Hand-over note: cinema chain visit

The customer fits small effects cinemas into shopping centres and wants a nine-seat motion platform that carries the riders in step with the film. We plan on 120 a year.

What they asked for:
- **Riders:** nine adults of 100 kg, 900 kg in all. Each has a seat with a lap belt. Any part-filled seating must be allowed.
- **Motion at mid height:** 9 degrees of pitch and roll each way, 10 degrees of yaw, 80 mm fore and aft and sideways. From parked it must rise 180 mm, and do so within 2 s as a single effect.
- **Duty:** five-minute films with at least five minutes between them, ten hours a day, in a dry indoor hall.
- **Size parked:** at most 2.0 m wide, 3.1 m long and 1.8 m high, so that it comes through the hall doors in one piece. Loose items on the floor don't count.
- **Boarding:** the platform's floor at most 550 mm above the hall floor when parked.
- **Mass:** at most 1.2 t empty. It stands on a finished floor, with no pit and no anchors.
- **Supply:** 400 V three-phase, from a 16 A five-pole IEC 60309 outlet. Pumping or driving plus cooling is rated at 3.8 kW in total.
- **Hall connections:** RS-485 from the operator's desk, and compressed air by 8 mm bore hose. They want something to brush the riders' legs on cue.
- **Safety:** every rider can reach a stop. One failed line must not drop the platform. With the power off, one attendant must bring it down from full height within 30 s, without going near it.

They compare us on price. We need a works cost of about €16,000. Their own staff will do the servicing, with ordinary tools.

**Design reasoning**

## What the door, the step and the plug decide

The moving deck will weigh about 600 kg (an estimate to be weighed), so the drive lifts about 1,500 kg. The 2.0 m door limits the seats abreast. The 550 mm floor height limits how upright the drive can stand. The 3.8 kW limits how fast it can move for long.

A seat with bolsters is about 555 wide. Four abreast need 2,220, so it is three rows of three, 590 apart, on a deck 1,800 x 2,550. The rows are 845 apart, with 425 of clear floor between risers. The risers are 90, 262 and 365 high.

## Six directions from one pump

| Choice | Taken | Rejected, and why |
|---|---|---|
| Number of legs | six, in three pairs | three upright legs give only lift, pitch and roll |
| Drive | oil cylinders on one pump | six electric cylinders need six servo motors, drives and brakes, against one motor and pump; that strains a works cost of €16,000 |
| Leg angle, parked | 35 degrees from level | the same leg at 55 degrees puts the floor at about 617 |
| Quick moves | 24 l/min pump and accumulator | a pump for all six legs at 100 mm/s needs 71 l/min, or 8.2 kW at 70 bar |

The legs' centre lies 220 behind the base's middle, near the riders' common weight. Each leg is 481 between joints when closed and has 150 of stroke. That lifts the deck 216.

## Bore, rod and flow

Shared evenly, the load per leg is 1,500 x 9.81 / 6 / sin 35° = 4.3 kN. Uneven seating and tilt raise this to an estimated 7.5 kN, to be measured. The accumulator may fall to 50 bar during a move. A 50 bore still pushes 1,963 mm² x 5 MPa = 9.8 kN there, while a 40 bore gives only 6.3 kN. At 70 bar the leg pushes 13.7 kN and pulls 10.3 kN.

The rod is 25 thick. Taken as a plain rod over the full 631 between joints, it buckles at about 100 kN, against 15.7 kN at the relief setting of 80 bar.

A 180 mm rise extends each leg by 122 and takes 1.44 litres. The pump alone needs 3.6 s. With 1 litre from the accumulator, the legs' 100 mm/s becomes the limit, at about 1.2 s. The pump turns 24 l/min at 70 bar into 2.8 kW of oil power, so a 3.7 kW motor suits it.

## Joints that twist nothing

Each leg end has a cross block between two forks. An 18 pin runs in the leg's fork and a 12 shoulder bolt in the foot fork. The bolt also passes through the pin and locks it. At 15.7 kN the bolt sees 15,700 / (2 x 113) = 69 MPa in double shear. Bending beside the block governs, at 7,850 x 6.8 / 170 = 314 MPa against a yield of 1,080.

A linear potentiometer on each cylinder measures its length and can't bear twist. The upper fork therefore swivels on the rod's end between two needle thrust bearings.

## When a hose bursts or the power fails

Counterbalance valves under the six proportional valves lock the oil on both sides of each piston. A burst valve in each cylinder port locks its own side if the hose there fails. The cap's shuts at 20 l/min, against 11.8 l/min at full leg speed.

A hooded pedal behind the machine, 290 beyond the deck's reach, opens one valve by cable. Each leg then drains through its own 1 l/min regulator, at 8.5 mm/s. Full stroke takes 18 s.

Six stop buttons stand between the seats, so every rider has one alongside. A tilt switch opens at 12 degrees; the controller stays within 10.

## A frame to carry the rear row

Both frames are welded from 63.5 x 38.1 x 5 box tube laid flat, which keeps the deck low. The rear row overhangs its legs. Each of the two stringers takes about 2.4 kN, 387 behind the rear legs' joints. With half as much again for motion, that is 145 MPa in S355. Motion that also takes half off swings it by 97 MPa, and fillet welds bear only about 50 for good. The stringers must be reinforced at the rear pad, and their fatigue worked out, before release.

The base has a rubber foot under each corner and one under each pair of legs, so the legs' load goes straight to the floor.

## Materials and processes at 120 a year

No press tools pay at this volume. Stock sections, laser-cut sheet and a few castings keep the cost down.

| Pieces | Material | Process and what it asks |
|---|---|---|
| Base and deck tubes | S355 | sawn; mitres only at the outer corners |
| Hoops, rails, seat frames | S355 tube | CNC bent; one radius per piece |
| Riser posts and bearers | S235 | sawn square; welded |
| Riser hoods, tank, floor, pads | S235 | laser, folded where needed; welded |
| End panels, front panel, control box | DC01 | laser, folded or rolled; powder coated |
| Foot forks, rod forks, cylinder caps | cast steel | investment cast; seats, faces and holes machined |
| Cylinder heads; barrels | S355 | turned from square bar; honed tube |
| Rods; cross pins | C45, chromed; 42CrMo4 | turned and ground |
| Manifold | aluminium 6061-T6 | sawn, milled, straight drillings |
| Seat cores and pads | polyurethane foam | moulded with their own skin, so no sewing |
| Harness bezels | ABS | injection moulded, 4,320 a year with both hands |

Motor, pump, valves, accumulator, cooler, seals, bushes, sensors and belts are bought.

## Lines between still and moving parts

Twelve braided hoses loop from the manifold to the legs, with slack for their swing. The air hose and the stop circuit's cable lay their slack in a hairpin behind the base, then run in welded loops under the deck. Air jets in the riser fronts are to whip short loose tubes against the riders' legs. Blown straight, the tubes reach about 115 ahead of the riser, but the cushion reaches 123, so they must be made longer.

## Assembly and service

1. Weld and paint the base; fit feet and lower forks.
2. Mount tank, motor with pump, cooler, accumulator, relief valve, manifold and control box.
3. Build the legs and bolt them in, closed.
4. Complete the deck with seats, rail and upper forks; lower it on and fit six bolts.
5. Connect the lines, fill, bleed and calibrate the sensors.

For service the deck rests on the pistons' stops. That leaves 380 between the base and deck frames, and about 260 above the tank lid.

## Check against the brief

| Target | Verdict |
|---|---|
| Seats with lap belts | met: nine of each |
| 900 kg, any seating | 13.7 kN available, or 9.8 kN with the accumulator at its lowest, against an estimated 7.5 kN; to be tested |
| Pitch and roll 9° | met one at a time: 10° at mid height takes 2 to 128 of the 150 stroke; together they are held to 10° of tilt, and 9° of both would be 12.7°, so the customer must be asked if he wants that |
| Yaw 10°, shifts 80 mm | met at mid height, by leg lengths: yaw takes 4 to 128 of the stroke, shifts 9 to 124 |
| Rise 180 mm in 2 s | to be tested with a full load: 216 mm available, and the flow gives 180 in 1.2 s with the accumulator full, but the valves' pressure losses aren't worked out; it needs 2.5 s to refill |
| Five-minute films | to be tested: full flow half the time makes at least 1.4 kW of heat, and only the pump's drain oil passes the cooler, so what it takes off must be measured, and if that is too little, the return oil led through a larger cooler; a switch stops the pump at 60 °C |
| 2.0 x 3.1 x 1.8 m | met: 1.81 x 2.74 x 1.62 m |
| Floor at 550 | met: 500 |
| 1.2 t | about 1,000 kg by estimate; to be weighed |
| 3.8 kW, 16 A | met: motor and fan 3.74 kW rated; the busiest phase carries about 10 A |
| Desk and air connections | met: RS-485 socket on the control box, air coupling for 8 mm bore hose |
| Brushing the riders' legs | missed: the air jets' loose tubes end short of the cushion's front, and must be made longer |
| Stop in reach | one beside every seat; how well a hand hits it between the cushions is to be tested |
| Failed line | burst valves at both ports, to be tested; missed with a leak too small to shut them, which lets that leg sink at up to 20 l/min / 1,963 mm² = 170 mm/s. The counterbalance valves must move from the manifold onto the cylinders, with no hose between; their room on the swinging legs must be checked, and the pedal's drain worked out anew |
| Down in 30 s, power off | 18 s with a full deck through the present drain, to be shown anew once the counterbalance valves have moved; missed with only the front row taken, when a leg in tension follows only after they step off; other part-filled decks are to be tested. A reserve accumulator that stays charged without power must press the rods in while the pedal is down, with 6 x 1,473 mm² x 150 = 1.33 litres; its oil must bypass the proportional valves, which open both lines to the tank when centred, and its pressure and cost are to be worked out |
| Finished floor, no anchors | seven rubber feet, no pit; creeping in motion to be tested |
| Service by their own staff | hexagon and socket screws hold the units; to be tried with them |
| €16,000 | not costed, so parts and labour must be priced before release; one pump, stock tube and no press tools serve it |

Weak spots still open:
- With the pistons on their stops in the worst combination, the deck clears the pump by an estimated 7 mm. The tolerances must be worked out, and packers put under the lower forks if they eat it up; the floor may rise by 50. The first machine must prove it.
- The pump alone keeps all six legs at only 34 mm/s. The customer has yet to say whether his films need more.
- The last riser step is 103, so a low screen is partly hidden from the rear row. We must ask how high the screens hang.

The model below still has its counterbalance valves on the manifold, no reserve accumulator and stringers without reinforcement. All three changes hold up its release, because riders could fall without them.

design.py (build123d, millimetres) builds the pieces and their assembly, and ends with product, the parts list, where each made piece names the folder of its shop programs. Its other words: bodies: what moves as one, the first standing still; joins: how the copies of a body hold; joints: a tree, each at 0 in the pose drawn; stops: copies that meet at the end of a range; loops: pins that close a linkage; cables: drawn only; order: each copy with the way it comes from, and how far; show: about six seconds of the product at work; carries: the load of its use; yearly: how many are made in a year; spec: the ratings, loads, sizes and flows of such a product; drives: what moves each axis; tools: tool points with their payload. Part 1 of 5:

FILE: design.py
"""Nine-seat hydraulic motion platform: a seating deck on six cylinders, above a base that carries the power unit."""

import math
from collections import namedtuple
from functools import cache

from build123d import *


# ---------------------------------------------------------------- stock and threads
GA18, GA16, GA14, GA13, GA11 = 1.21, 1.52, 1.9, 2.28, 3.04  # sheet
PLATE, FLAT, PAD_T = 4.76, 6.35, 12.7
EDGE_BREAK = 0.3  # sheets too large for the tumbler have their cut edges broken at the bench
TUBE_W, TUBE_H = 63.5, 38.1
TUBE_WALL, TUBE_R = 5, 6.5
M3, M4, M5, M6, M8, M10, M16 = (3, 0.5), (4, 0.7), (5, 0.8), (6, 1), (8, 1.25), (10, 1.5), (16, 2)
M14F, M16F, M20F, M22F = (14, 1.5), (16, 1.5), (20, 1.5), (22, 1.5)
G14, G38, G34 = (13.157, 1.337), (16.662, 1.337), (26.441, 1.814)  # ISO 228 pipe threads G1/4, G3/8, G3/4
X, Y, Z = Vector(1, 0, 0), Vector(0, 1, 0), Vector(0, 0, 1)
SIDES = (-1, 1)
PRESS = 0.04  # a bush is so much larger than its reamed seat; a turned seat is as much smaller again
WELD_NUTS = {M8: (14, 6.5, 10.5), M10: (17, 8, 12.5)}  # DIN 929: across flats, high, hole in the sheet
RIVET_NUT_D, RIVET_NUT_L, RIVET_NUT_HEAD, RIVET_NUT_THREAD = 11, 17, 15, 9  # M8 blind rivet nut

# ---------------------------------------------------------------- base
BASE, BASE_Z = 1800, 40
BASE_TOP = BASE_Z + TUBE_H
STRINGER_X = 712
BASE_CROSS_Y = (-350, -260, -45, 425, 545)
BASE_TIE_Y = (-400, -45, 440)
BASE_STRINGER_L, BASE_CROSS_L, BASE_TIE_L = BASE - 2 * TUBE_W, 2 * STRINGER_X - TUBE_W, BASE / 2 - STRINGER_X - 1.5 * TUBE_W
FOOT_AT, FOOT_D, FOOT_DISC_D, FOOT_DISC_T = 838, 125, 120, 19.05
TRAY_W, TRAY_END, TRAY_SPLIT, TRAY_T = 1440, 870, -330, GA16
FOOT_WAY_D = 150  # a foot stands under each leg pad too, and the trays leave room to weld its disc
STRAP_L, STRAP_W, STRAP_HOLES = 330, 40, 170
STRAP_TOP = BASE_TOP + FLAT
TIE_Y, TIE_CABLE_X = (770, 665, 520, 380, 220, 10, -355), -862
INLET_AT = Vector(-470, 868, BASE_TOP)
INLET_W, INLET_H = 44, 44
TRAY_STUDS = [(-440, 70), (-640, 760)]  # earth studs

# ---------------------------------------------------------------- deck
DECK_W, DECK_L, DECK_Y, DECK_TOP = 1800, 2550, 25, 500
TRIM, TRIM_SCREW_DOWN, TRIM_SCREW_END = 25.4, 14, 30
TRIM_T = 2.5  # the trim lies on the frame, and is thinner than the floor, so that the rail shoes seat on the floor alone
TRIM_HOLE = 6.4  # wide enough for all screws along a side to find their threads; their heads cover it
TRIM_SCREWS = {DECK_W: 5, DECK_L: 7}
TRIM_GAP = 1.5  # the risers stand so far clear of the trim, which slides in under them
FRAME_W, FRAME_L, FRAME_TOP = DECK_W - 2 * TRIM_T, DECK_L - 2 * TRIM_T, DECK_TOP - GA11
BAY, DECK_STRINGER_L = (FRAME_W - 4 * TUBE_W) / 3, FRAME_L - 2 * TUBE_W
BAY_PITCH = BAY + TUBE_W
DECK_CROSS_Y = (-1000, -230, 150, 570, 850)
SIDE_PAD_Y, REAR_PAD_Y = DECK_CROSS_Y[1:3], DECK_CROSS_Y[3:5]
LOOP_D, LOOP_W, LOOP_H, LOOP_R = 6.35, 66, 22, 8  # loops under the deck that the lines are tied in
LINES_X, FEED_X, STOP_LINE_X, STOP_LINE_Y = -800, -600, 205, 440
UNION_Y, UNION_L = (-635, -845, -930), 60  # push-in unions in the front row's air line
UNION_LUG, UNION_DROP = 15, 13  # each is screwed by its lug under the left rail
UNION_X, UNION_Z = UNION_LUG - (FRAME_W - TUBE_W) / 2, FRAME_TOP - TUBE_H - UNION_DROP
TILT_AT, TILT_L, TILT_SCREWS = (-STOP_LINE_X, 0), 60, (-28, 28)  # tilt switch under the rear pad

# ---------------------------------------------------------------- risers and seats
ROW_Y, ROW_PITCH, RISER_H = -812, 845, (90, 262, 365)
RISER_W, RISER_D = 1786, 420
ROWS = [(ROW_Y + k * ROW_PITCH, DECK_TOP + high) for k, high in enumerate(RISER_H)]
BEARER, END_BEARER, BEARER_T, BEARER_L, POST, POST_WALL, POST_R = 38.1, 50.8, 3.2, 1677, 31.75, 2, 3
RISER_SCREW_DOWN, PACKER_T = 22, 2.5  # a screw under each seat draws the hood's front against a packer on the bearer
BEARER_Y, BEARER_GAUGE = (GA14 + PACKER_T, 352), 22  # heels of the two angles that the seats are screwed to
HOOD_TOP_W, HOOD_NOTCH = 1696, 5  # the hood's top ends on the end bearers, short of the arm hoops' welds
POST_INSET, END_POST_Y = BEARER_T + POST / 2, (29, 380)  # the end posts stand under the arm hoops' feet
POST_SPOTS = [(side * x, y) for x, ys in ((BAY_PITCH / 2, (BEARER_Y[0] + POST_INSET, BEARER_Y[1] - POST_INSET)), (BEARER_L / 2 + POST_INSET, END_POST_Y))
              for y in ys for side in SIDES]
DECK_STUD = (-790, 45)  # earth stud in the rear riser's back
END_FLANGE, END_SCREW_X, END_SCREW_EDGE = 22, 880, 20
END_SCREWS = (2, 3, 3)
TICKLER_DOWN, TICKLER_L = 56, 32  # air jets whose loose tubes whip the riders' legs
STOP_X, STOP_Y, STOP_L, STOP_W, STOP_H = 295, 100, 140, 40, 110  # a stop button stands between each two cushions, at the riders' hands
STOP_TAIL, GROMMET_D = 42, 20
AIR_VALVE_X, AIR_VALVE_SCREWS = -130, (-44, 44)  # under the left pad
SEAT_X = (-590, 0, 590)
SEAT_BOLTS = [(side * 205, y) for y in (BEARER_Y[0] + BEARER_GAUGE, BEARER_Y[1] - BEARER_GAUGE) for side in SIDES]
PAN_W, PAN_FRONT, PAN_REAR, PAN_R = 440, -95, 395, 9.5
EAR_X, EAR_Y, EAR_W, EAR_H, EAR_HOLE, BELT_T = 254, 296, 48, 52, 34, 4  # lap belt and its ears
SQUAB_Y, BACK_Y, BACK_Z, LEAN = -123, 461, 10, 12
BACK_PLACE = Pos(0, BACK_Y, BACK_Z) * Rot(90 - LEAN, 0, 0)
SQUAB_PLACE = Pos(0, SQUAB_Y, PLATE)
SEAT_TUBE, SEAT_TUBE_WALL, SEAT_TUBE_R = 25.4, 2.5, 50
SEAT_HOOP = [(145, 570), (88, 688)]
SLAT_L, SLAT_W, SLATS = 306, 50, (150, 315, 480)  # across the hoop, behind the back's pad
WING_D, WING_WALL, WING_R, WING_X, WING_Y, WING_RAKE, WING_H = 12.7, 1.5, 26, 220, (110, 500), 35, 112  # a loop in each bolster of the back
# Rows: along, half width, then the heights of the rim, of the bolster's crown, of the middle and of the underside
BACK_ROWS = [(35, 236, 112, 126, 94, 4), (80, 250, 148, 166, 98, 0), (145, 262, 172, 193, 100, 0), (230, 264, 168, 189, 100, 0),
             (322, 260, 152, 172, 96, 0), (400, 272, 154, 175, 95, 0), (445, 277, 160, 180, 95, 0), (504, 258, 148, 167, 95, 0),
             (565, 210, 108, 124, 95, 0), (600, 190, 92, 108, 95, 0), (674, 158, 80, 102, 98, 0), (720, 120, 74, 99, 100, 4),
             (742, 84, 66, 88, 90, 16), (751, 44, 58, 70, 71, 34), (753, 18, 55, 60, 61, 47)]
SQUAB_ROWS = [(0, 200, 16, 44, 48, 6), (7, 212, 18, 70, 76, 2), (24, 224, 32, 93, 98, 0), (60, 240, 78, 122, 109, 0),
              (115, 257, 120, 147, 110, 0), (170, 262, 134, 157, 107, 0), (245, 260, 118, 139, 102, 0), (330, 255, 78, 99, 95, 0),
              (400, 248, 56, 80, 90, 0), (450, 234, 44, 66, 86, 0), (475, 200, 34, 52, 74, 0), (484, 170, 28, 40, 52, 0)]
PANEL, BUCKET_TOP, FOAM_DRAFT = 168, 230, 2
SHUT_DRAFT = 4  # of the bed's walls, which run on past the foam as faces where the mould shuts
# A bucket is a firm core with the bolsters, and a soft pad that lies in its bed and runs out over the bolsters' crowns.
Bucket = namedtuple("Bucket", "rows floor bed bolster seams")
BACK = Bucket(tuple(BACK_ROWS), 46, ((176, -20), (176, 530), (126, 640), (90, 705)),
              ((168, -10), (203, -10), (208, 150), (206, 320), (228, 410), (230, 480), (172, 600), (168, 480)), (150, 325, 478))
SQUAB = Bucket(tuple(SQUAB_ROWS), 34, ((176, -40), (176, 530)), ((166, 40), (206, 140), (208, 330), (184, 540), (166, 540)), (130, 300))
SEAT_TUBE_DEPTH = BACK.floor - GA11 - SEAT_TUBE / 2
SEAM_W, SEAM_DEEP = 7, 3.5
BEZEL = [(24, 532), (144, 532), (95, 638), (19, 646)]  # outline of the right one
BEZEL_R, BEZEL_RIM, BEZEL_WALL, BEZEL_SEAT = 22, 15, 2.5, (2, 94)

# ---------------------------------------------------------------- hoops and front rail
RAIL_WALL = 2
ARM_D, ARM_X, ARM_Y, ARM_H, ARM_R = 31.75, 872, (29, 391), 213, 70
BACK_RAIL_D, BACK_RAIL_H, BACK_RAIL_R = 28.575, 380, 70
ARM_JOINT = Vector(0, ARM_Y[1] - ARM_R * (1 - math.sqrt(0.5)), ARM_H - ARM_R * (1 - math.sqrt(0.5)))
BACK_RAIL_Y = ARM_JOINT.Y + BACK_RAIL_H - ARM_JOINT.Z  # it rises at 45 degrees from the hoop's rear bend
STAY_D, STAY_X, STAY_FOOT = 22.225, 295, 398
STAY_LEAN = math.degrees(math.atan2(BACK_RAIL_Y - STAY_FOOT, BACK_RAIL_H))
STAY_L = math.hypot(BACK_RAIL_Y - STAY_FOOT, BACK_RAIL_H)
RAIL_D, RAIL_X, RAIL_Y, RAIL_TOP, RAIL_R = 34.925, 872, -1122, 1085, 95
CROSSBAR_D, CROSSBAR_Z, LOW_BAR_D, LOW_BAR_Z = 25.4, 895, 22.225, 550
PANEL_POST_D, PANEL_POST_X, PANEL_POST_Y, PANEL_POST_R = 28.575, 730, -1230, 65
FRONT_PANEL_W, FRONT_PANEL_R, FRONT_PANEL_LAP = 1428, 70, 12
FRONT_PANEL_SCREWS = (-660, -220, 220, 660)
SHOE_L, SHOE_W, SHOE_EDGE, SHOE_BOLTS = 104, 58, 20, [(side * 38, 24) for side in SIDES]
GUSSET_W, GUSSET_H, GUSSET_NOSE = 20, 38, 5
RAIL_FOOT = DECK_TOP + FLAT
COPE = 0.2  # a coped end stops this share of its diameter short of the other tube's axis

# ---------------------------------------------------------------- legs
HEX_Y, BASE_RADIUS, DECK_RADIUS, BASE_PAIR, DECK_PAIR = 220, 530, 525, 85, 70  # three like pairs
BASE_PAD_L, BASE_PAD_W = 330, 150
JOINT_H, FLANGE_T, FLANGE_L, FLANGE_W = 58, 10, 76, 116
FLANGE_BOLTS = [(a * 24, b * 46) for a in SIDES for b in SIDES]
LOWER_Z, UPPER_Z = BASE_TOP + PAD_T + JOINT_H, FRAME_TOP - PAD_T - JOINT_H
# A universal joint is a block between two forks. A pin goes through the leg's fork; a bolt goes through the foot fork, the block and that pin, and locks it.
CAP, FORK_GAP, FORK_W = 69.85, 47, 69
FOOT_EYE, FOOT_ROOT, LEG_EYE, LEG_NECK = 17, 44, 18, 32  # the necks let a leg lean 22 degrees sideways
RIB_T, RIB_DOWN, RIB_REACH = 14, 14, 50
CROSS, CROSS_T = 44.45, 32
BOLT_D, BOLT_L, BOLT_THREAD, WASHER_T = 12, 70, 16, 2  # ISO 7379 shoulder screw
PIN_D, PIN_GROUND, PIN_HOLE = 18, 17.97, BOLT_D + 0.2
PIN_SLOT, SET_SCREW_AT, SET_SCREW_L, SET_SCREW_TIP, DIMPLE_D = (6.35, 2), 14, 12, 1.5, 5  # the slot turns the pin, and a cone point holds it with its hole in line
LEAD_IN = 0.8
BUSH_WALL, BUSH_L, BUSH_FLANGE = 1, 12, 4  # ISO 3547 flanged wrapped bushes
BORE, BARREL_D, ROD_D, STROKE = 50, 57.15, 25, 150  # the piston stops on cap and head; the parked deck stands on the caps
CAP_ROOT, CAP_FACE, SPIGOT, SPIGOT_D = 45, 95, 10, BORE - 0.06
PISTON_L, PISTON_D, NECK_D, NECK_THREAD = 38, BORE - 0.3, 16, 22
PISTON_BORE, ROD_GROUND = NECK_D + 0.1, ROD_D - 0.03  # the rod is chromed up to size
ROD_FLATS, ROD_FLATS_L, ROD_COLLAR, ROD_LAND_L = 21, 14, 4, 20  # spanner flats behind a full shoulder, on a land that the seals pass over
BARREL_L = STROKE + PISTON_L + 2 * SPIGOT
HEAD_AT, HEAD_L, NOSE_D, NOSE_L = CAP_FACE + BARREL_L, 37, 44, 14
PISTON_AT = CAP_FACE + SPIGOT
ORING_AT, ORING_W, ORING_ROOT, ORING_CORD = 5, 3.4, 46, 2.5
NECK_RING_AT, NECK_RING_W, NECK_RING_ROOT, NECK_RING_CORD = 29, 2.7, 19.2, 2  # O-ring between piston and rod
RECESS_D, RECESS_L = 34, 26  # room for the piston's nut
OIL_WAY_D, GUIDE_AT, GUIDE_D, GUIDE_L = 36, 17, 35, 16
GUIDE_PLAY, GUIDE_SHRINK = 0.06, 0.06  # the bush's play on the rod once it is pressed in, and what the press takes off its bore
SEAL_AT, SEAL_D, SEAL_W, WIPER_W, HEAD_BORE = GUIDE_AT + GUIDE_L, 33, 6.3, 5, ROD_D + 0.3
PISTON_SEAL, PISTON_BAND = (7, 7.5, 40), (22, 10, 47)  # grooves: from, wide, root diameter
TIE_ROD, TIE_ROD_IN, TIE_ROD_L = 26, 12, 270
TIE_RODS = [(a * TIE_ROD, b * TIE_ROD) for a in SIDES for b in SIDES]
CAP_PORT_Z, HEAD_PORT_Z = 62, 13
CARTRIDGE_STEP, CARTRIDGE_SEAT_D, CARTRIDGE_SEAT_L, CAP_WAY_Y = 28, 16, 41, -12  # cavity of the hose-burst valve, whose nose seals in the reamed seat
HEAD_VALVE_L = 30  # the head's hose-burst valve stands in its port
BRIDGE_AT, BRIDGE_T, BRIDGE_W = 41, 20, 46
# The upper fork swivels between two needle thrust bearings, so lightly that the seals' grip holds the rod, and the sensor's slider bears no twist.
SWIVEL_D, SWIVEL_BUSH_D, SWIVEL_BUSH_L, THRUST_D, THRUST_T, SWIVEL_PLAY = 20, 23, 15, 35, 4, 0.15
ROD_END_AF, ROD_END_L, ROD_THREAD, RETAINER_D, RETAINER_T = 38.1, 26, 22, 36, 8
SWIVEL_L, JOURNAL_D = BRIDGE_T + 2 * THRUST_T + SWIVEL_PLAY, SWIVEL_D - 0.06
SENSOR, SENSOR_X, SENSOR_LUG_Y, SENSOR_LUGS = 22, CAP / 2 + 13, 17, (66, HEAD_AT + 26)

Leg = namedtuple("Leg", "low high along across up hand")


def leg(k, hand):
    """The leg on that hand of the k-th base pad: its two joints, and its axes."""
    third = Pos(0, HEX_Y, 0) * Rot(0, 0, 120 * k)
    low = (third * Pos(hand * BASE_PAIR, -BASE_RADIUS, LOWER_Z)).position
    high = (third * Rot(0, 0, 60 * hand) * Pos(-hand * DECK_PAIR, -DECK_RADIUS, UPPER_Z)).position
    along = (high - low).normalized()
    across = Z.cross(along).normalized()
    return Leg(low, high, along, across, along.cross(across), hand)


LEGS = [leg(k, hand) for k in range(3) for hand in SIDES]
LEG_L = (LEGS[0].high - LEGS[0].low).length
ROD_END_AT = LEG_L - BRIDGE_AT - BRIDGE_T - THRUST_T - ROD_END_L
ARM_AT = ROD_END_AT - PLATE
ROD_L = ARM_AT - PISTON_AT - PISTON_L  # between its shoulders
BAR, RELIEF_BAR, PUMP_FLOW, LEG_SPEED = 70, 80, 24, 100  # the pump gives l/min; a wide open valve, mm/s
STORED = 1  # litres that the accumulator gives between 70 and 50 bar
PADS = [Pos(0, HEX_Y, BASE_TOP) * Rot(0, 0, 120 * k) * Pos(0, -BASE_RADIUS, 0) for k in range(3)]
PAD_FEET = [(pad.position.X, pad.position.Y) for pad in PADS]
PISTON_AREA, RING_AREA = math.pi * BORE ** 2 / 4, math.pi * (BORE ** 2 - ROD_D ** 2) / 4

# ---------------------------------------------------------------- power unit
TANK_L, TANK_W, TANK_H, TANK_LIFT, TANK_FOOT = 574, 368, 148, 7, 32
TANK_AT = Vector(-351, -574, BASE_Z)
TANK_BOLTS = [(a * (TANK_L / 2 + 21), y) for a in SIDES for y in (-85, 155)]
TAB_W, TAB_END = 25, 13  # the tab that ties the tank's left end to the stringer
RIM_W, GASKET_T, GASKET_SQUEEZED, SEAL_WASHER_T = 26, 3, 2, 1
LID_Z = TANK_H + FLAT + GASKET_SQUEEZED
LID_SCREWS = [(x * (TANK_L / 2 - 13), y * (TANK_W / 2 - 15)) for x, y in
              [(x, y) for x in (-1, -1 / 3, 1 / 3, 1) for y in SIDES] + [(-1, 0), (1, 0)]]
HANDLE_D, HANDLE_L, HANDLE_H, HANDLE_AT = 6.35, 84, 18, (-55, -30)
FILLER_D, FILLER_L, FILLER_X, FILLER_Z = 47.625, 54, -208, 100
FILLER_WALL, FILLER_THREAD, FILLER_THREAD_L = 3.6, (42, 1.5), 15
LEVEL_X, LEVEL_Z, LEVEL_PITCH = -127, 86, 76
BIG_BOSS, SMALL_BOSS, BOSS_L, BOSS_IN = (38.1, 33), (22.225, 18), 24, 8  # outside and pilot diameters
SUCTION_PORT, RETURN_PORT, RELIEF_PORT, COOLER_PORT, DRAIN_PORT = (-150, 62), (10, 48), (-40, 92), (95, 122), (70, 26)
# The tank is filled to 110, and runs at 98 with accumulator and legs full. All oil is drawn and returned below the switch that stops the pump
SWITCH_PORT, INTAKE_Z, DROP_L = (-60, 86), 22, 70
MOTOR_AT = Vector(245, -690, 135)  # middle of the flange's face
MOTOR_D, MOTOR_L, MOTOR_FOOT_T = 186, 296, 12
MOTOR_BOLTS = [(a * 108, y) for a in SIDES for y in (38, 198)]
PUMP_W, PUMP_PORT_Y, PUMP_BOLTS, PUMP_DRAIN = 112, -62, [(a * 56, b * 56) for a in SIDES for b in SIDES], (26, -74, 72)
PUMP_LINE_LEAN = 30  # drain and pressure line lean back side by side, under the loaded deck at its steepest
PUMP_LINE_UP = Z.rotate(Axis.X, -PUMP_LINE_LEAN)
COOLER_AT, COOLER_L, COOLER_H, CORE_T, SHROUD_T = Vector(520, -680, BASE_Z), 240, 158, 42, 82
COOLER_BOLTS = [(x, b * 80) for x in (-12, CORE_T + SHROUD_T + 12) for b in SIDES]
COOLER_PORTS = [Vector(22, b * 92, COOLER_H + 8) for b in SIDES]
SHELF_AT, SHELF_W, SHELF_D, SHELF_H = Vector(62, -440, BASE_Z), 96, 64, 76
RELIEF_W, RELIEF_D, RELIEF_H, RELIEF_SCREWS = 90, 50, 56, [(-32, -15), (32, -15)]
MANIFOLD_W, MANIFOLD_L, MANIFOLD_H, STATION, STATION_X = 94, 300, 88, 48, -9
MANIFOLD_AT = Vector(578, -220, STRAP_TOP)
MANIFOLD_PLATE_W, MANIFOLD_STRAP_X, MANIFOLD_SCREWS = 160, 68, [(a * 38, b * STRAP_HOLES / 2) for a in SIDES for b in SIDES]
MANIFOLD_FEET = [(a * MANIFOLD_STRAP_X, b * STRAP_HOLES / 2) for a in SIDES for b in SIDES]
MANIFOLD_TOP = MANIFOLD_AT + Z * (FLAT + MANIFOLD_H)
STATIONS = [(k - 2.5) * STATION for k in range(6)]
P_GALLERY, T_GALLERY, LEG_PORT_DOWN = (-21, -72), (1, -56), (13, 37)
LOWERING_GALLERY, CAVITY_STEP, CAVITY_SEAT_D, CAVITY_L = (25, -LEG_PORT_DOWN[1]), 32, 10, 39  # it joins the waists of seven cartridges
# A regulator's nose opens into each valve's port B, and the lowering valve's into the tank gallery
CAVITIES = [*(Vector(MANIFOLD_W / 2, y, LOWERING_GALLERY[1]) for y in STATIONS), Vector(MANIFOLD_W / 2, 2 * STATION, -48)]
VALVE_SCREWS = [(-21.5, -15.5), (19, -16.25), (19, 16.25), (-21.5, 15.5)]  # ISO 4401 size 03
VALVE_PORTS = {"P": (0, -10.4), "T": (0, 10.4), "A": (-8.8, 0), "B": (8.7, 0)}  # ISO 4401 size 03
VALVE_H, VALVE_GRIP, VALVE_PLUG_X, VALVE_LEAD_Z, HOLDING_H = 50, 37, 68, 56, 40
DISTRIBUTOR_AT = Vector(MANIFOLD_W / 2, 0, -71)  # on the manifold's right side
DISTRIBUTOR_L, DISTRIBUTOR_T, DISTRIBUTOR_SCREWS = 290, 24, (-137, 137)
ACCUMULATOR_AT, ACCUMULATOR_D, ACCUMULATOR_L, ACCUMULATOR_FOOT_T = Vector(0, 725, BASE_Z), 168, 400, 5  # behind the rear legs
ACCUMULATOR_BOLTS = [(a * 90, b * 98) for a in SIDES for b in SIDES]
SAFETY_BLOCK_AT, SAFETY_BLOCK = Vector(265, 0, 89), 70
ACCUMULATOR_PORTS = [SAFETY_BLOCK_AT + Vector(SAFETY_BLOCK / 2, b * 17, 0) for b in SIDES]
PEDAL_AT, PEDAL_W, PEDAL_L, PEDAL_H = Vector(600, 2150, 0), 130, 200, 110  # on the floor, beyond the 1860 that the deck can reach

# ---------------------------------------------------------------- control box
BOX_W, BOX_L, BOX_H, BOX_LIP, BOX_LID_LAP = 330, 420, 100, 18, 2
BOX_LID_Z = BOX_H + GASKET_SQUEEZED
BOX_AT = Vector(-685, -135, STRAP_TOP)
BOX_STRAP_Y = (-170, 180)
BOX_SCREWS = [(a * STRAP_HOLES / 2, y) for a in SIDES for y in BOX_STRAP_Y]
BOX_LID_SCREWS = [(a * (BOX_W / 2 - 11), b * 120) for a in SIDES for b in SIDES]
DIN_Y, DIN_L, DIN_SCREWS, EARTH_STUD, LID_STUD = -118, 290, (-137, 137), (125, -190), (-60, -185)
LOCK_WASHER_T, LUG_T, LUG_L = 0.6, 0.8, 18
DIN_UNITS = {"breaker": (-92, 72), "safety": (-42.5, 22.5), "contactor": (-6, 45), "relay": (27, 16), "24 V": (55, 36), "mains": (97, 42)}  # middle, width
SUPPLY_AT, SUPPLY_SCREWS = (-88, 57), [(0, -112), (0, 106)]
BOARD_W, BOARD_L, BOARD_T, BOARD_R, BOARD_AT, BOARD_UP = 130, 190, 1.6, 3, (58, 74), 8
BOARD_HOLES = [(a * (BOARD_W / 2 - 5), y) for a in SIDES for y in (5 - BOARD_L / 2, 0, BOARD_L / 2 - 5)]
BOARD_PLUGS = {"valves": (-57, 42), "supply": (46, -86), "coil supply": (-44, -86), "outputs": (-57, -22), "link": (44, 88), "oil": (58, -52),
               **{f"sensor {k + 1}": (58, y) for k, y in enumerate((-36, -24, -12, 12, 24, 36))}}
ENTRY_Y, ENTRY_Z, ENTRY_L, ENTRY_H = 30, 50, 190, 30
ENTRY_WAYS = [(-78, 12), (-58, 6), (-38, 12), *((-20 + 13 * k, 5) for k in range(8)), (86, 4)]  # place, cable
MAINS_X, LINK_X, GLAND_X, SOCKET_Z = 60, -10, -110, 56

Bore = namedtuple("Bore", "at along d depth thread thread_depth reamed sink", defaults=(None, 0, False, 0))


def core_of(thread):
    """The stock drill for a thread."""
    core = thread[0] - thread[1]
    return round(core, 1) if core < 13 else math.ceil(2 * core) / 2


def tapped(at, along, thread, deep, through=False):
    """A hole with so much thread; a blind one is drilled three pitches deeper."""
    return Bore(Vector(at), Vector(along), core_of(thread), deep if through else deep + 3 * thread[1], thread, deep)


def drilled(at, along, d, depth, reamed=False):
    return Bore(Vector(at), Vector(along), d, depth, reamed=reamed)


def spread(length, count):
    return [length * (k / (count - 1) - 0.5) for k in range(count)]


def flange_bolts(joint, across):
    """Where the four screws of a foot fork stand in plan."""
    return [joint + across.cross(Z) * x + across * y for x, y in FLANGE_BOLTS]


def pad_holes(joints, middle):
    return [tapped((p.X - middle[0], p.Y - middle[1], PAD_T), -Z, M10, PAD_T, True) for joint, across in joints for p in flange_bolts(joint, across)]


def sheet_holes(points, thread, t):
    return [tapped((x, y, t), -Z, thread, t, True) for x, y in points]


def trim_screws(length):
    return spread(length - 2 * TRIM_SCREW_END, TRIM_SCREWS[length])


def deck_rail_holes(length, shoe, inset):
    """Trim screws in the outer wall, and at both ends the rivet nuts of a rail shoe in the top wall."""
    trim = [tapped((x, -TUBE_W / 2, TUBE_H / 2 + TRIM_T - TRIM_SCREW_DOWN), Y, M5, TUBE_WALL, True) for x in trim_screws(length)]
    return trim + [drilled((side * shoe + x, inset + y - TUBE_W / 2, TUBE_H / 2), -Z, RIVET_NUT_D, TUBE_WALL) for side in SIDES for x, y in SHOE_BOLTS]


def end_screws(row):
    """Heights of the screws that hold a riser's end panel."""
    return [RISER_H[row] / 2 - 2 + z for z in spread(RISER_H[row] - 2 * END_SCREW_EDGE, END_SCREWS[row])]


def cavity_holes(mouth):
    """A cartridge's cavity in the manifold's right side, and the way from its nose to the middle."""
    return [tapped(mouth, -X, M14F, 12)._replace(depth=CAVITY_STEP), drilled(mouth, -X, CAVITY_SEAT_D, CAVITY_L, True), drilled(mouth, -X, 7, MANIFOLD_W / 2)]


def station_holes(y):
    """One valve's screws, its slanted ways to the galleries, and its two leg ports."""
    holes = [tapped((STATION_X + u, y + v, 0), -Z, M5, 10) for u, v in VALVE_SCREWS]
    for port, (x, z) in (("P", P_GALLERY), ("T", T_GALLERY)):
        way = Vector(x - STATION_X, 0, z)
        holes.append(drilled((STATION_X, y + VALVE_PORTS[port][1], 0), way.normalized(), 7.5, way.length - 3))
    for port, down in zip("AB", LEG_PORT_DOWN):
        x = STATION_X + VALVE_PORTS[port][0]
        holes += [tapped((-MANIFOLD_W / 2, y, -down), X, G14, 12), drilled((-MANIFOLD_W / 2, y, -down), X, 7, MANIFOLD_W / 2 + x + 2),
                  drilled((x, y, 0), -Z, 6.5, down)]
    return holes


def pin_bore(axis, d, across):
    return drilled(axis * across / 2, -axis, d, across, True)


SIDE_PAD_AT, REAR_PAD_AT = (-BAY_PITCH, sum(SIDE_PAD_Y) / 2), (0, sum(REAR_PAD_Y) / 2)
GAUGE_PORT = Vector(-MANIFOLD_W / 2, STATIONS[0] + STATION / 3, P_GALLERY[1])
POWER_NUTS = [(at.X + x, at.Y + y) for at, bolts in ((TANK_AT, TANK_BOLTS), (MOTOR_AT, MOTOR_BOLTS), (COOLER_AT, COOLER_BOLTS)) for x, y in bolts]
TRAY_NUTS = [(ACCUMULATOR_AT.X + x, ACCUMULATOR_AT.Y + y) for x, y in ACCUMULATOR_BOLTS]
# Holes that are drilled, tapped or reamed after a piece is cut
HOLES = {
    "Base stringer": [tapped((TANK_AT.Y, 0, TUBE_H / 2), -Z, M6, TUBE_WALL, True)],
    "Foot disc": sheet_holes([(0, 0)], M16, FOOT_DISC_T),
    "Strap": sheet_holes([(side * STRAP_HOLES / 2, 0) for side in SIDES], M6, FLAT),
    "Base pad": pad_holes([(g.low, g.across) for g in LEGS[:2]], (0, HEX_Y - BASE_RADIUS)),
    "Side pad": pad_holes([(g.high, g.across) for g in (LEGS[0], LEGS[5])], SIDE_PAD_AT) + sheet_holes([(AIR_VALVE_X, y) for y in AIR_VALVE_SCREWS], M4, PAD_T),
    "Rear pad": pad_holes([(g.high, g.across) for g in LEGS[3:5]], REAR_PAD_AT) + sheet_holes([(TILT_AT[0] + x, TILT_AT[1]) for x in TILT_SCREWS], M4, PAD_T),
    "Deck end rail": deck_rail_holes(DECK_W, PANEL_POST_X, PANEL_POST_Y - DECK_Y + FRAME_L / 2),
    "Deck side rail": deck_rail_holes(DECK_L, DECK_Y - RAIL_Y, FRAME_W / 2 - RAIL_X) + [tapped((DECK_Y - y, 0, -TUBE_H / 2), Z, M4, TUBE_WALL, True) for y in UNION_Y],
    "End trim": [drilled((x, TRIM_SCREW_DOWN, 0), Z, TRIM_HOLE, TRIM_T) for x in trim_screws(DECK_W)],
    "Side trim": [drilled((x, TRIM_SCREW_DOWN, 0), Z, TRIM_HOLE, TRIM_T) for x in trim_screws(DECK_L)],
    "Seat bearer": [drilled((x + u, 0, BEARER_GAUGE), Y, 9, BEARER_T) for x in SEAT_X for u, _ in SEAT_BOLTS[:2]]
    + [tapped((x, RISER_SCREW_DOWN - GA14, 0), Z, M5, BEARER_T, True) for x in SEAT_X],
    "Crossbar": [drilled((x, 0, -CROSSBAR_D / 2), Z, 4.1, RAIL_WALL + 1) for x in FRONT_PANEL_SCREWS],
    "Low bar": [drilled((x, LOW_BAR_D / 2, 0), -Y, 4.1, RAIL_WALL + 1) for x in FRONT_PANEL_SCREWS],
    "Foot fork": [pin_bore(Y, BOLT_D + 2 * BUSH_WALL, FORK_W), *(drilled((x, y, FLANGE_T - JOINT_H), -Z, 11, FLANGE_T) for x, y in FLANGE_BOLTS)],
    "Cross block": [pin_bore(X, PIN_D, CROSS), pin_bore(Y, BOLT_D, CROSS), tapped((SET_SCREW_AT, -CROSS / 2, 0), Y, M6, (CROSS - PIN_D) / 2 + 1, True)],
    "Cross pin": [drilled(X * PIN_D / 2, -X, PIN_HOLE, PIN_D), drilled((PIN_GROUND / 2, 0, SET_SCREW_AT), -X, 2.5, 2)._replace(sink=DIMPLE_D)],
    "Cylinder cap": [pin_bore(X, PIN_D + 2 * BUSH_WALL, CAP), tapped((0, -CAP / 2, CAP_PORT_Z), Y, M20F, 14)._replace(depth=CARTRIDGE_STEP),
                     drilled((0, -CAP / 2, CAP_PORT_Z), Y, CARTRIDGE_SEAT_D, CARTRIDGE_SEAT_L, True), tapped((0, CAP / 2, CAP_PORT_Z), -Y, G14, 12),
                     drilled((0, CAP / 2, CAP_PORT_Z), -Y, 7, 27), drilled((0, CAP_WAY_Y, CAP_FACE + SPIGOT - RECESS_L), -Z, 8, 14),
                     *(tapped((x, y, CAP_FACE), -Z, M8, TIE_ROD_IN + 2) for x, y in TIE_RODS),
                     *(tapped((side * CAP / 2, side * SENSOR_LUG_Y, SENSOR_LUGS[0]), -X * side, M4, 9) for side in SIDES)],
    "Cylinder head": [*(drilled((x, y, HEAD_L), -Z, 8.5, HEAD_L) for x, y in TIE_RODS), tapped((0, CAP / 2, HEAD_PORT_Z), -Y, G14, 12)._replace(depth=14),
                      drilled((0, CAP / 2, HEAD_PORT_Z), -Y, 7, 20),
                      *(tapped((side * CAP / 2, side * SENSOR_LUG_Y, SENSOR_LUGS[1] - HEAD_AT), -X * side, M4, 9) for side in SIDES)],
    "Rod fork": [pin_bore(X, PIN_D + 2 * BUSH_WALL, CAP)],
    "Tank rim": sheet_holes(LID_SCREWS, M6, FLAT),
    "Relief shelf": [drilled((x, y, SHELF_H), -Z, 6.6, PLATE) for x, y in RELIEF_SCREWS],
    "Manifold": [*(tapped((x, side * MANIFOLD_L / 2, z), -Y * side, G38, 13)._replace(depth=MANIFOLD_L / 2) for x, z in (P_GALLERY, T_GALLERY, LOWERING_GALLERY) for side in SIDES),
                 *(hole for y in STATIONS for hole in station_holes(y)), tapped(GAUGE_PORT, X, G14, 12)._replace(depth=22),
                 *(hole for mouth in CAVITIES for hole in cavity_holes(mouth)),
                 *(tapped((x, y, -MANIFOLD_H), Z, M6, 12) for x, y in MANIFOLD_SCREWS), *(tapped(DISTRIBUTOR_AT + Y * y, -X, M4, 8) for y in DISTRIBUTOR_SCREWS)],
}

# ================================================================ features that many pieces share
UP = (Align.CENTER, Align.CENTER, Align.MIN)
CUT = Mode.SUBTRACT
POINT = math.tan(math.radians(31))  # of a 118 degree drill


def peg(at, along, d, length, mode=Mode.ADD):
    with Locations(Plane(at, z_dir=along)):
        Cylinder(d / 2, length, align=UP, mode=mode)


def slab(lo, hi, r=0, axis=Axis.Z, mode=Mode.ADD):
    """A block between two corners, with its edges along the axis rounded."""
    lo, hi = Vector(*map(min, lo, hi)), Vector(*map(max, lo, hi))
    block = Solid.make_box(*(hi - lo), Plane(lo))
    add(block.fillet(r, block.edges().filter_by(axis)) if r else block, mode=mode)


def turned(outline, plane=Plane.XZ, mode=Mode.ADD):
    """Revolves an outline of (radius, height) about the plane's upright axis."""
    revolve(plane * Face(Wire.make_polygon(outline)), Axis(plane.origin, plane.y_dir), mode=mode)


def hexagon(af, z0, z1, mode=Mode.ADD):
    corners = [Vector(af / math.sqrt(3), 0, z0).rotate(Axis.Z, 60 * k) for k in range(6)]
    extrude(Face(Wire.make_polygon(corners)), z1 - z0, dir=Z, mode=mode)


def drill(name):
    """Cuts the piece's listed holes: threads at their major diameter, blind holes with the drill's point."""
    for b in HOLES.get(name, ()):
        r, out = b.d / 2, -1
        mouth = [(b.thread[0] / 2, out), (b.thread[0] / 2, b.thread_depth)] if b.thread else [(r, out)]
        if b.sink:
            mouth = [(b.sink / 2 - out, out), (r, b.sink / 2 - r)]
        floor = [(r, b.thread_depth)] * bool(b.thread) + [(r, b.depth)] if b.depth > b.thread_depth else []
        if b.reamed:  # the point is that of the smaller drill
            r -= 0.25
            floor.append((r, b.depth))
        plane = Plane(b.at, z_dir=b.along)
        turned([(0, out), *mouth, *floor, (0, b.depth + r * POINT)], Plane(b.at, x_dir=plane.x_dir, z_dir=-plane.y_dir), CUT)


def strip(line, t, r):
    """Section of sheet that is folded along a centre line, with the inside radius r."""
    line = [Vector(p) for p in line]
    lefts = [Z.cross(b - a).normalized() for a, b in zip(line, line[1:])]
    mitres = [lefts[0], *((a + b) / (1 + a.dot(b)) for a, b in zip(lefts, lefts[1:])), lefts[-1]]
    turns = [a.cross(b).Z for a, b in zip(lefts, lefts[1:])]
    with BuildSketch() as section:
        with BuildLine():
            faces = [FilletPolyline([p + m * side * t / 2 for p, m in zip(line, mitres)], radius=[r + t * (turn * side < 0) for turn in turns]) for side in SIDES]
            for end in (0, -1):
                Line(*(line[end] + mitres[end] * side * t / 2 for side in SIDES))
        make_face()
    return section.sketch


def box_tube(length, wall=TUBE_WALL, w=TUBE_W, h=TUBE_H, r=TUBE_R, mitred=False, name=None):
    """Along X about the origin; mitres leave the side toward -Y long."""
    with BuildPart() as tube:
        with BuildSketch(Plane.YZ):
            RectangleRounded(w, h, r)
            RectangleRounded(w - 2 * wall, h - 2 * wall, r - wall, mode=CUT)
        extrude(amount=length / 2, both=True)
        for side in SIDES * mitred:
            split(bisect_by=Plane((side * length / 2, -w / 2, 0), z_dir=(-side, -1, 0)))
        drill(name)
    return tube.part


def angle_bar(name, length, leg_w, t, mitred=False):
    """Along X with its heel on the axis; the leg toward +Z is the one that lies flat, and is mitred."""
    with BuildPart() as bar:
        with BuildSketch(Plane.YZ):
            Polygon((0, 0), (leg_w, 0), (leg_w, t), (t, t), (t, leg_w), (0, leg_w), align=None)
        extrude(amount=length / 2, both=True)
        for side in SIDES * mitred:
            split(bisect_by=Plane((side * length / 2, 0, 0), z_dir=(-side, 0, -1)))
        drill(name)
    return bar.part


def plate(w, l, t, r=3, middle=(0, 0), holes=(), name=None):
    """Flat on z = 0; holes are (x, y, diameter)."""
    with BuildPart() as sheet:
        with BuildSketch():
            with Locations(middle):
                RectangleRounded(w, l, r)
            for x, y, d in holes:
                with Locations((x, y)):
                    Circle(d / 2, mode=CUT)
        extrude(amount=t)
        drill(name)
    return sheet.part


def deburred(blank, t, size, above=-math.inf):
    """Chamfers both sides of a sheet along its outline and windows, above that height; round holes stay square."""
    if not size:
        return blank
    with BuildPart() as sheet:
        add(blank)
        narrow = [face for face in sheet.faces() if 2 * face.area < t * sum(edge.length for edge in face.edges())]
        cut = [edge for face in narrow for edge in face.edges() if not edge.is_closed and edge.center().Z > above]
        chamfer([edge for face in sheet.faces() if face not in narrow for edge in face.edges() if edge in cut], size)
    return sheet.part


Bent = namedtuple("Bent", "corners d wall r copes", defaults=((),))


def bent(tube):
    """Tube or rod along straights and bends; copes are (a point on the other tube's axis, that axis, its diameter)."""
    with BuildPart() as part:
        with BuildLine() as path:
            FilletPolyline(tube.corners, radius=tube.r)
        with BuildSketch(Plane(tube.corners[0], z_dir=Vector(tube.corners[1]) - Vector(tube.corners[0]))):
            Circle(tube.d / 2)
            if tube.wall:
                Circle(tube.d / 2 - tube.wall, mode=CUT)
        sweep(path=path.line)
        for at, along, d in tube.copes:
            peg(Vector(at) - along * tube.d, along, d, 2 * tube.d, CUT)
    return part.part


def mirrored(half):
    """A line that is symmetric in x, from its right half."""
    return [*(tuple(p) for p in half), *((-p[0], *p[1:]) for p in map(tuple, reversed(half)))]


# ================================================================ base
def make_base_rail():
    return box_tube(BASE, mitred=True)


def make_base_stringer():
    return box_tube(BASE_STRINGER_L, name="Base stringer")


def make_base_cross_tube():
    return box_tube(BASE_CROSS_L)


def make_base_tie():
    return box_tube(BASE_TIE_L)


def make_foot_disc():
    with BuildPart() as disc:
        Cylinder(FOOT_DISC_D / 2, FOOT_DISC_T, align=UP)
        drill("Foot disc")
    return disc.part


def tray_holes(nuts):
    return [(x, y, d) for spots, d in ((nuts, WELD_NUTS[M8][2]), (PAD_FEET, FOOT_WAY_D)) for x, y in spots]


def make_power_plate(edge=EDGE_BREAK):
    blank = plate(TRAY_W, TRAY_END + TRAY_SPLIT, PLATE, 10, (0, (TRAY_SPLIT - TRAY_END) / 2), tray_holes(POWER_NUTS))
    return deburred(blank, PLATE, edge)


def make_drip_tray(edge=EDGE_BREAK):
    blank = plate(TRAY_W, TRAY_END - TRAY_SPLIT - 2, TRAY_T, 10, (0, (TRAY_END + TRAY_SPLIT) / 2 + 1), tray_holes(TRAY_NUTS) + [(x, y, M5[0]) for x, y in TRAY_STUDS])
    return deburred(blank, TRAY_T, edge)


def make_strap():
    return plate(STRAP_L, STRAP_W, FLAT, name="Strap")


def make_base_pad():
    return plate(BASE_PAD_L, BASE_PAD_W, PAD_T, 15, name="Base pad")


def make_inlet_lug():
    return plate(INLET_W, INLET_H, PLATE, holes=[(0, 0, 14.5)])


# ================================================================ deck
def make_deck_end_rail():
    return box_tube(FRAME_W, mitred=True, name="Deck end rail")


def make_deck_side_rail():
    return box_tube(FRAME_L, mitred=True, name="Deck side rail")


def make_deck_stringer():
    return box_tube(DECK_STRINGER_L)


def make_deck_cross_tube():
    return box_tube(BAY)


def make_side_pad():
    """Its two large holes let a driver through to the seat screws of the middle row."""
    ways = [(x, ROWS[1][0] + y - SIDE_PAD_AT[1], 34) for u, y in SEAT_BOLTS[:2] for x in [SEAT_X[0] + u - SIDE_PAD_AT[0]]]
    return plate(BAY, SIDE_PAD_Y[1] - SIDE_PAD_Y[0] - TUBE_W, PAD_T, 8, holes=ways, name="Side pad")


def make_rear_pad():
    return plate(BAY, REAR_PAD_Y[1] - REAR_PAD_Y[0] - TUBE_W, PAD_T, 8, name="Rear pad")


def make_floor_sheet(edge=EDGE_BREAK):
    """The right half; it is open under the risers."""
    wide, long = DECK_W / 2 - TRIM - 0.5, DECK_L - 2 * TRIM - 1
    with BuildPart() as floor:
        with BuildSketch():
            with Locations((wide / 2, DECK_Y)):
                Rectangle(wide, long)
            for front, _ in ROWS:
                with Locations([(x, front + 185) for x in (0, BAY_PITCH)]):
                    RectangleRounded(BAY - 10, 350, 15, mode=CUT)
            with Locations([p for x, y in SHOE_BOLTS for p in ((PANEL_POST_X + x, PANEL_POST_Y + y), (RAIL_X - y, RAIL_Y + x))]):
                Circle(RIVET_NUT_HEAD / 2 + 1, mode=CUT)
        extrude(amount=GA11)
    return deburred(floor.part, GA11, edge)


def make_end_trim():
    return angle_bar("End trim", DECK_W, TRIM, TRIM_T, True)


def make_side_trim():
    return angle_bar("Side trim", DECK_L, TRIM, TRIM_T, True)


CABLE_LOOP = Bent(mirrored([(LOOP_W / 2, 0, 0), (LOOP_W / 2, 0, -LOOP_H)]), LOOP_D, 0, LOOP_R)


def make_cable_loop():
    return bent(CABLE_LOOP)


# ================================================================ risers, hoops and front rail
def make_seat_bearer():
    return angle_bar("Seat bearer", BEARER_L, BEARER, BEARER_T)


END_BEARER_L = RISER_D - 2 * BEARER_Y[0]


def make_end_bearer():
    return angle_bar("End bearer", END_BEARER_L, END_BEARER, BEARER_T)


def post_length(row):
    return RISER_H[row] - GA14 - BEARER_T


def riser_post(row):
    return box_tube(post_length(row), POST_WALL, POST, POST, POST_R)


def riser_hood(row, edge):
    """Front, top and back in one sheet; the origin is the middle of the foot of its front."""
    high, t = RISER_H[row], GA14
    with BuildPart() as hood:
        extrude(Plane.YZ * strip([(t / 2, 0), (t / 2, high - t / 2), (RISER_D - t / 2, high - t / 2), (RISER_D - t / 2, 0)], t, t), RISER_W / 2, both=True)
        for x in SEAT_X:
            peg((x, 0, high - TICKLER_DOWN), Y, 14.5, t, CUT)
            peg((x, 0, high - RISER_SCREW_DOWN), Y, 5.5, t, CUT)
            for u, v in SEAT_BOLTS:
                peg((x + u, v, high), -Z, 9, t, CUT)
        for side in SIDES:
            for z in end_screws(row):
                peg((side * END_SCREW_X, 0, z), Y, 5.5, RISER_D, CUT)
            peg((side * STOP_X, STOP_Y, high), -Z, GROMMET_D, t, CUT)
            slab((side * HOOD_TOP_W / 2, 0, high - HOOD_NOTCH), (side * RISER_W, RISER_D, high), mode=CUT)
            slab((side * (DECK_W / 2 - TRIM - TRIM_GAP), 0, 0), (side * RISER_W, RISER_D, TRIM_GAP), mode=CUT)
        if row == 2:
            slab((-RISER_W, RISER_D - t, 0), (RISER_W, RISER_D, TRIM_GAP), mode=CUT)
            peg((DECK_STUD[0], RISER_D, DECK_STUD[1]), -Y, M5[0], t, CUT)
    return deburred(hood.part, t, edge)


def riser_end(row, edge):
    """The face is at x = 0; the flanges go inside the hood, and take tapping screws."""
    t, half = GA16, RISER_D / 2 - GA14
    with BuildPart() as end:
        section = strip([(END_FLANGE, t / 2 - half), (t / 2, t / 2 - half), (t / 2, half - t / 2), (END_FLANGE, half - t / 2)], t, t)
        extrude(Pos(0, 0, TRIM_GAP) * section, RISER_H[row] - 2 * GA14 - TRIM_GAP, dir=Z)
        for z in end_screws(row):
            peg((RISER_W / 2 - END_SCREW_X, -half, z), Y, 3.7, 2 * half, CUT)
    return deburred(end.part, t, edge)


def make_front_post():
    return riser_post(0)


def make_middle_post():
    return riser_post(1)


def make_rear_post():
    return riser_post(2)


def make_front_hood(edge=EDGE_BREAK):
    return riser_hood(0, edge)


def make_middle_hood(edge=EDGE_BREAK):
    return riser_hood(1, edge)


def make_rear_hood(edge=EDGE_BREAK):
    return riser_hood(2, edge)


def make_front_end_panel(edge=EDGE_BREAK):
    return riser_end(0, edge)


def make_middle_end_panel(edge=EDGE_BREAK):
    return riser_end(1, edge)


def make_rear_end_panel(edge=EDGE_BREAK):
    return riser_end(2, edge)


def make_stop_pedestal():
    t, half = GA13, (STOP_L - GA13) / 2
    with BuildPart() as pedestal:
        extrude(Plane.YZ * strip(mirrored([(half, 0), (half, STOP_H - t / 2)]), t, t), STOP_W / 2, both=True)
        peg((0, 0, STOP_H), -Z, 22.5, t, CUT)  # IEC 60947-5-1 mounting hole
    return pedestal.part


RISING, FALLING = Vector(0, 1, 1).normalized(), Vector(0, 1, -1).normalized()
# A hoop's feet are welded all round to the end bearer, before the hood goes on.
ARM_HOOP = Bent([(0, ARM_Y[0], -GA14), (0, ARM_Y[0], ARM_H), (0, ARM_Y[1], ARM_H), (0, ARM_Y[1], -GA14)], ARM_D, RAIL_WALL, ARM_R)
BACK_RAIL = Bent(mirrored([ARM_JOINT + X * ARM_X + RISING * COPE * BACK_RAIL_D, (ARM_X, BACK_RAIL_Y, BACK_RAIL_H)]), BACK_RAIL_D, RAIL_WALL, BACK_RAIL_R,
                 [(ARM_JOINT + X * side * ARM_X, FALLING, ARM_D) for side in SIDES])
FRONT_RAIL = Bent(mirrored([(RAIL_X, 0, 0), (RAIL_X, 0, RAIL_TOP - RAIL_FOOT)]), RAIL_D, RAIL_WALL, RAIL_R)
PANEL_POST = Bent([(0, 0, 0), (0, 0, CROSSBAR_Z - RAIL_FOOT), (0, RAIL_Y - PANEL_POST_Y - COPE * PANEL_POST_D, CROSSBAR_Z - RAIL_FOOT)], PANEL_POST_D, RAIL_WALL, PANEL_POST_R,
                  [((0, RAIL_Y - PANEL_POST_Y, CROSSBAR_Z - RAIL_FOOT), X, CROSSBAR_D)])


def make_arm_hoop():
    return bent(ARM_HOOP)


def make_back_rail():
    return bent(BACK_RAIL)

def make_front_rail():
    return bent(FRONT_RAIL)


def make_panel_post():
    return bent(PANEL_POST)


def make_stay():
    """Along Z from its foot, which is mitred to stand on the hood; the top is coped to the back rail."""
    with BuildPart() as stay:
        with BuildSketch(Plane.XY.offset(-STAY_D)):
            Circle(STAY_D / 2)
            Circle(STAY_D / 2 - RAIL_WALL, mode=CUT)
        extrude(amount=STAY_L + STAY_D * (1 - COPE))
        split(bisect_by=Plane.XY.rotated((STAY_LEAN, 0, 0)))
        peg((-STAY_D, 0, STAY_L), X, BACK_RAIL_D, 2 * STAY_D, CUT)
    return stay.part


def coped_bar(name, d, post_x, post_d):
    with BuildPart() as bar:
        with BuildSketch(Plane.YZ):
            Circle(d / 2)
            Circle(d / 2 - RAIL_WALL, mode=CUT)
        extrude(amount=post_x - COPE * d, both=True)
        for side in SIDES:
            peg((side * post_x, 0, -d), Z, post_d, 2 * d, CUT)
        drill(name)
    return bar.part


def make_crossbar():
    return coped_bar("Crossbar", CROSSBAR_D, RAIL_X, RAIL_D)


def make_low_bar():
    return coped_bar("Low bar", LOW_BAR_D, PANEL_POST_X, PANEL_POST_D)


def make_rail_shoe():
    return plate(SHOE_L, SHOE_W, FLAT, 8, (0, SHOE_W / 2 - SHOE_EDGE), [(0, 0, 6), *((x, y, 9) for x, y in SHOE_BOLTS)])


def make_rail_gusset():
    """Between a foot of the front rail and its shoe; the cut corner clears their weld."""
    with BuildPart() as gusset:
        with BuildSketch():
            Polygon((GUSSET_NOSE, 0), (GUSSET_W, 0), (GUSSET_W, GUSSET_NOSE), (GUSSET_NOSE, GUSSET_H), (0, GUSSET_H), (0, GUSSET_NOSE), align=None)
        extrude(amount=PLATE)
    return gusset.part


def make_front_panel(edge=EDGE_BREAK):
    """Behind the low bar, and rolled back under the crossbar; the origin is on the low bar's axis."""
    y, z = (LOW_BAR_D + GA18) / 2, CROSSBAR_Z - LOW_BAR_Z - (CROSSBAR_D + GA18) / 2
    back = RAIL_Y - PANEL_POST_Y
    with BuildPart() as panel:
        extrude(Plane.YZ * strip([(y, -FRONT_PANEL_LAP), (y, z), (back + FRONT_PANEL_LAP, z)], GA18, FRONT_PANEL_R), FRONT_PANEL_W / 2, both=True)
        for x in FRONT_PANEL_SCREWS:
            peg((x, 0, 0), Y, 5.5, 2 * y, CUT)
            peg((x, back, z - GA18), Z, 5.5, 2 * GA18, CUT)
    return deburred(panel.part, GA18, edge)


# ================================================================ seats
def eased(rows, count=34):
    """Rows at even steps, on curves that pass through the given ones without overshooting them."""
    steps = [math.hypot(b[0] - a[0], max(abs(v - u) for u, v in zip(a[1:], b[1:]))) for a, b in zip(rows, rows[1:])]
    rates = [[(v - u) / h for u, v in zip(a, b)] for a, b, h in zip(rows, rows[1:], steps)]
    slopes = [rates[0], *([2 * p * q / (p + q) if p * q > 0 else 0 for p, q in zip(a, b)] for a, b in zip(rates, rates[1:])), rates[-1]]
    out = []
    for i in range(count):
        s, k = i * sum(steps) / (count - 1), 0
        while k < len(steps) - 1 and s > steps[k]:
            s, k = s - steps[k], k + 1
        t, h = s / steps[k], steps[k]
        out.append([(1 + 2 * t) * (1 - t) ** 2 * a + t * (1 - t) ** 2 * h * p + t * t * (3 - 2 * t) * b + t * t * (t - 1) * h * q
                    for a, b, p, q in zip(rows[k], rows[k + 1], slopes[k], slopes[k + 1])])
    return out


def bucket_section(y, half, rim, crown, middle, under):
    """A flat middle that rises into a rolled bolster on each side; it is widest at the rim."""
    panel, roll, nose = min(PANEL, 0.68 * half), 0.11 * half, min(0.6 * (crown - rim), 0.5 * (rim - under))
    side = [(0.55 * panel, middle), (0.9 * panel, middle), (panel + 0.15 * roll, middle), (half - 2 * roll, crown),
            (half - roll, crown + 0.1 * (crown - rim)), (half - 0.12 * roll, rim + nose), (half + 0.06 * roll, rim), (half - 0.12 * roll, rim - nose),
            (half - 0.7 * roll, under + 0.25 * (rim - under)), (half - 1.6 * roll, under), (half - 3 * roll, under), (0.3 * half, under)]
    poles = [(0, under), *((-x, z) for x, z in reversed(side)), (0, middle), *side, (0, under)]
    spans = len(poles) - 3
    return Face(Wire([Edge.make_bspline([(x, y, z) for x, z in poles], [0] * 3 + list(range(spans + 1)) + [spans] * 3, 3)]))


@cache
def bucket_body(bucket):
    with BuildPart() as body:
        loft([bucket_section(*row) for row in eased(bucket.rows)])
    return body.part


def rounded(corners, r, inset=0):
    with BuildSketch() as outline:
        Polygon(*corners, align=None)
        if inset:
            offset(amount=-inset, kind=Kind.INTERSECTION)
        fillet(outline.vertices(), r - inset)
    return outline.sketch


def drafted(outline, z0, z1, draft):
    """A prism on that outline at z0; a positive draft widens it on its way up."""
    with BuildPart() as prism:
        face = Pos(0, 0, z0) * outline.face()
        extrude(face if face.normal_at().Z > 0 else -face, z1 - z0, taper=-draft)
    return prism.part


@cache
def bucket_zones(bucket):
    """What lies over the rim, the pad's bed, and the core's two bolsters that stand up through the pad."""
    rim = [(row[0], row[2]) for row in eased(bucket.rows)]
    (y0, z0), (y1, z1) = rim[0], rim[-1]
    with BuildPart() as over:
        with BuildSketch(Plane.YZ):
            with BuildLine():
                Spline(*rim)
                Polyline((y1, z1), (y1 + 90, z1), (y1 + 90, BUCKET_TOP), (y0 - 90, BUCKET_TOP), (y0 - 90, z0), (y0, z0))
            make_face()
        extrude(amount=360, both=True)
    bed = drafted(rounded(mirrored(bucket.bed), 20), bucket.floor, BUCKET_TOP - 10, SHUT_DRAFT)
    bolster = drafted(rounded(bucket.bolster, 7), bucket.floor - 6, BUCKET_TOP - 25, -FOAM_DRAFT / 2)
    return over.part, bed, [bolster, bolster.mirror(Plane.YZ)]


@cache
def pad_zone(bucket):
    over, bed, bolsters = bucket_zones(bucket)
    return over + bed - bolsters


def seams(bucket):
    """Stitch lines across the pad."""
    rows, out = eased(bucket.rows, 200), []
    for y in bucket.seams:
        z = min(rows, key=lambda row: abs(row[0] - y))[4]
        with BuildPart() as seam:
            with BuildSketch(Plane.YZ):
                Polygon((y - 1, z - SEAM_DEEP), (y + 1, z - SEAM_DEEP), (y + SEAM_W, z + 8), (y - SEAM_W, z + 8), align=None)
            extrude(amount=PANEL - 14, both=True)
        out.append(seam.part)
    return out


def bezel_outline(side, inset=0):
    return rounded([(side * x, y) for x, y in BEZEL][::side], BEZEL_R, inset)


def harness_holes():
    """The two holes through a back, the front bezels' seats, and the rear ones'."""
    rear, front = BEZEL_SEAT
    return ([drafted(bezel_outline(side, BEZEL_RIM - BEZEL_WALL), -10, front + 20, 0.5) for side in SIDES],
            [drafted(bezel_outline(side, -0.5), front, front + 40, 10) for side in SIDES],
            [drafted(bezel_outline(side, -1.5), -8, rear, -FOAM_DRAFT) for side in SIDES])


def back_frame():
    """The room that the welded hoop, wings and slats take in the core, which is foamed round them."""
    with BuildPart() as frame:
        add(BACK_PLACE.inverse() * bent(SEAT_FRAME._replace(wall=0)))
        add([place * bent(Bent(wing_corners(0), WING_D, 0, WING_R)) for place in WINGS])
        for y in SLATS:
            add(Pos(0, y, BACK.floor - GA11) * make_back_slat())
            for x in (side * SEAT_HOOP[0][0] for side in SIDES):  # the slat's welds
                slab((x - 3, y - SLAT_W / 2, SEAT_TUBE_DEPTH), (x + 3, y + SLAT_W / 2, BACK.floor))
    return frame.part


def squab_channels():
    """The frame's two runners and the pan's four nuts lie in the underside of the cushion; the rear nuts' room is open to the corners."""
    half = SEAT_TUBE / 2 + 2.5
    runners = [drafted(Pos(side * SEAT_HOOP[0][0], 350) * rounded(mirrored([(half, -190), (half, 190)]), 6), -10, SEAT_TUBE + 0.5, -FOAM_DRAFT) for side in SIDES]
    front = [Pos(x, y - SQUAB_Y, -10) * Solid.make_cone(12, 11, 22) for x, y in SEAT_BOLTS[:2]]
    rear = [drafted(Pos(x + math.copysign(15, x), y - SQUAB_Y + 15) * rounded(mirrored([(27, -27), (27, 27)]), 10), -10, 12, -FOAM_DRAFT) for x, y in SEAT_BOLTS[2:]]
    return runners + front + rear
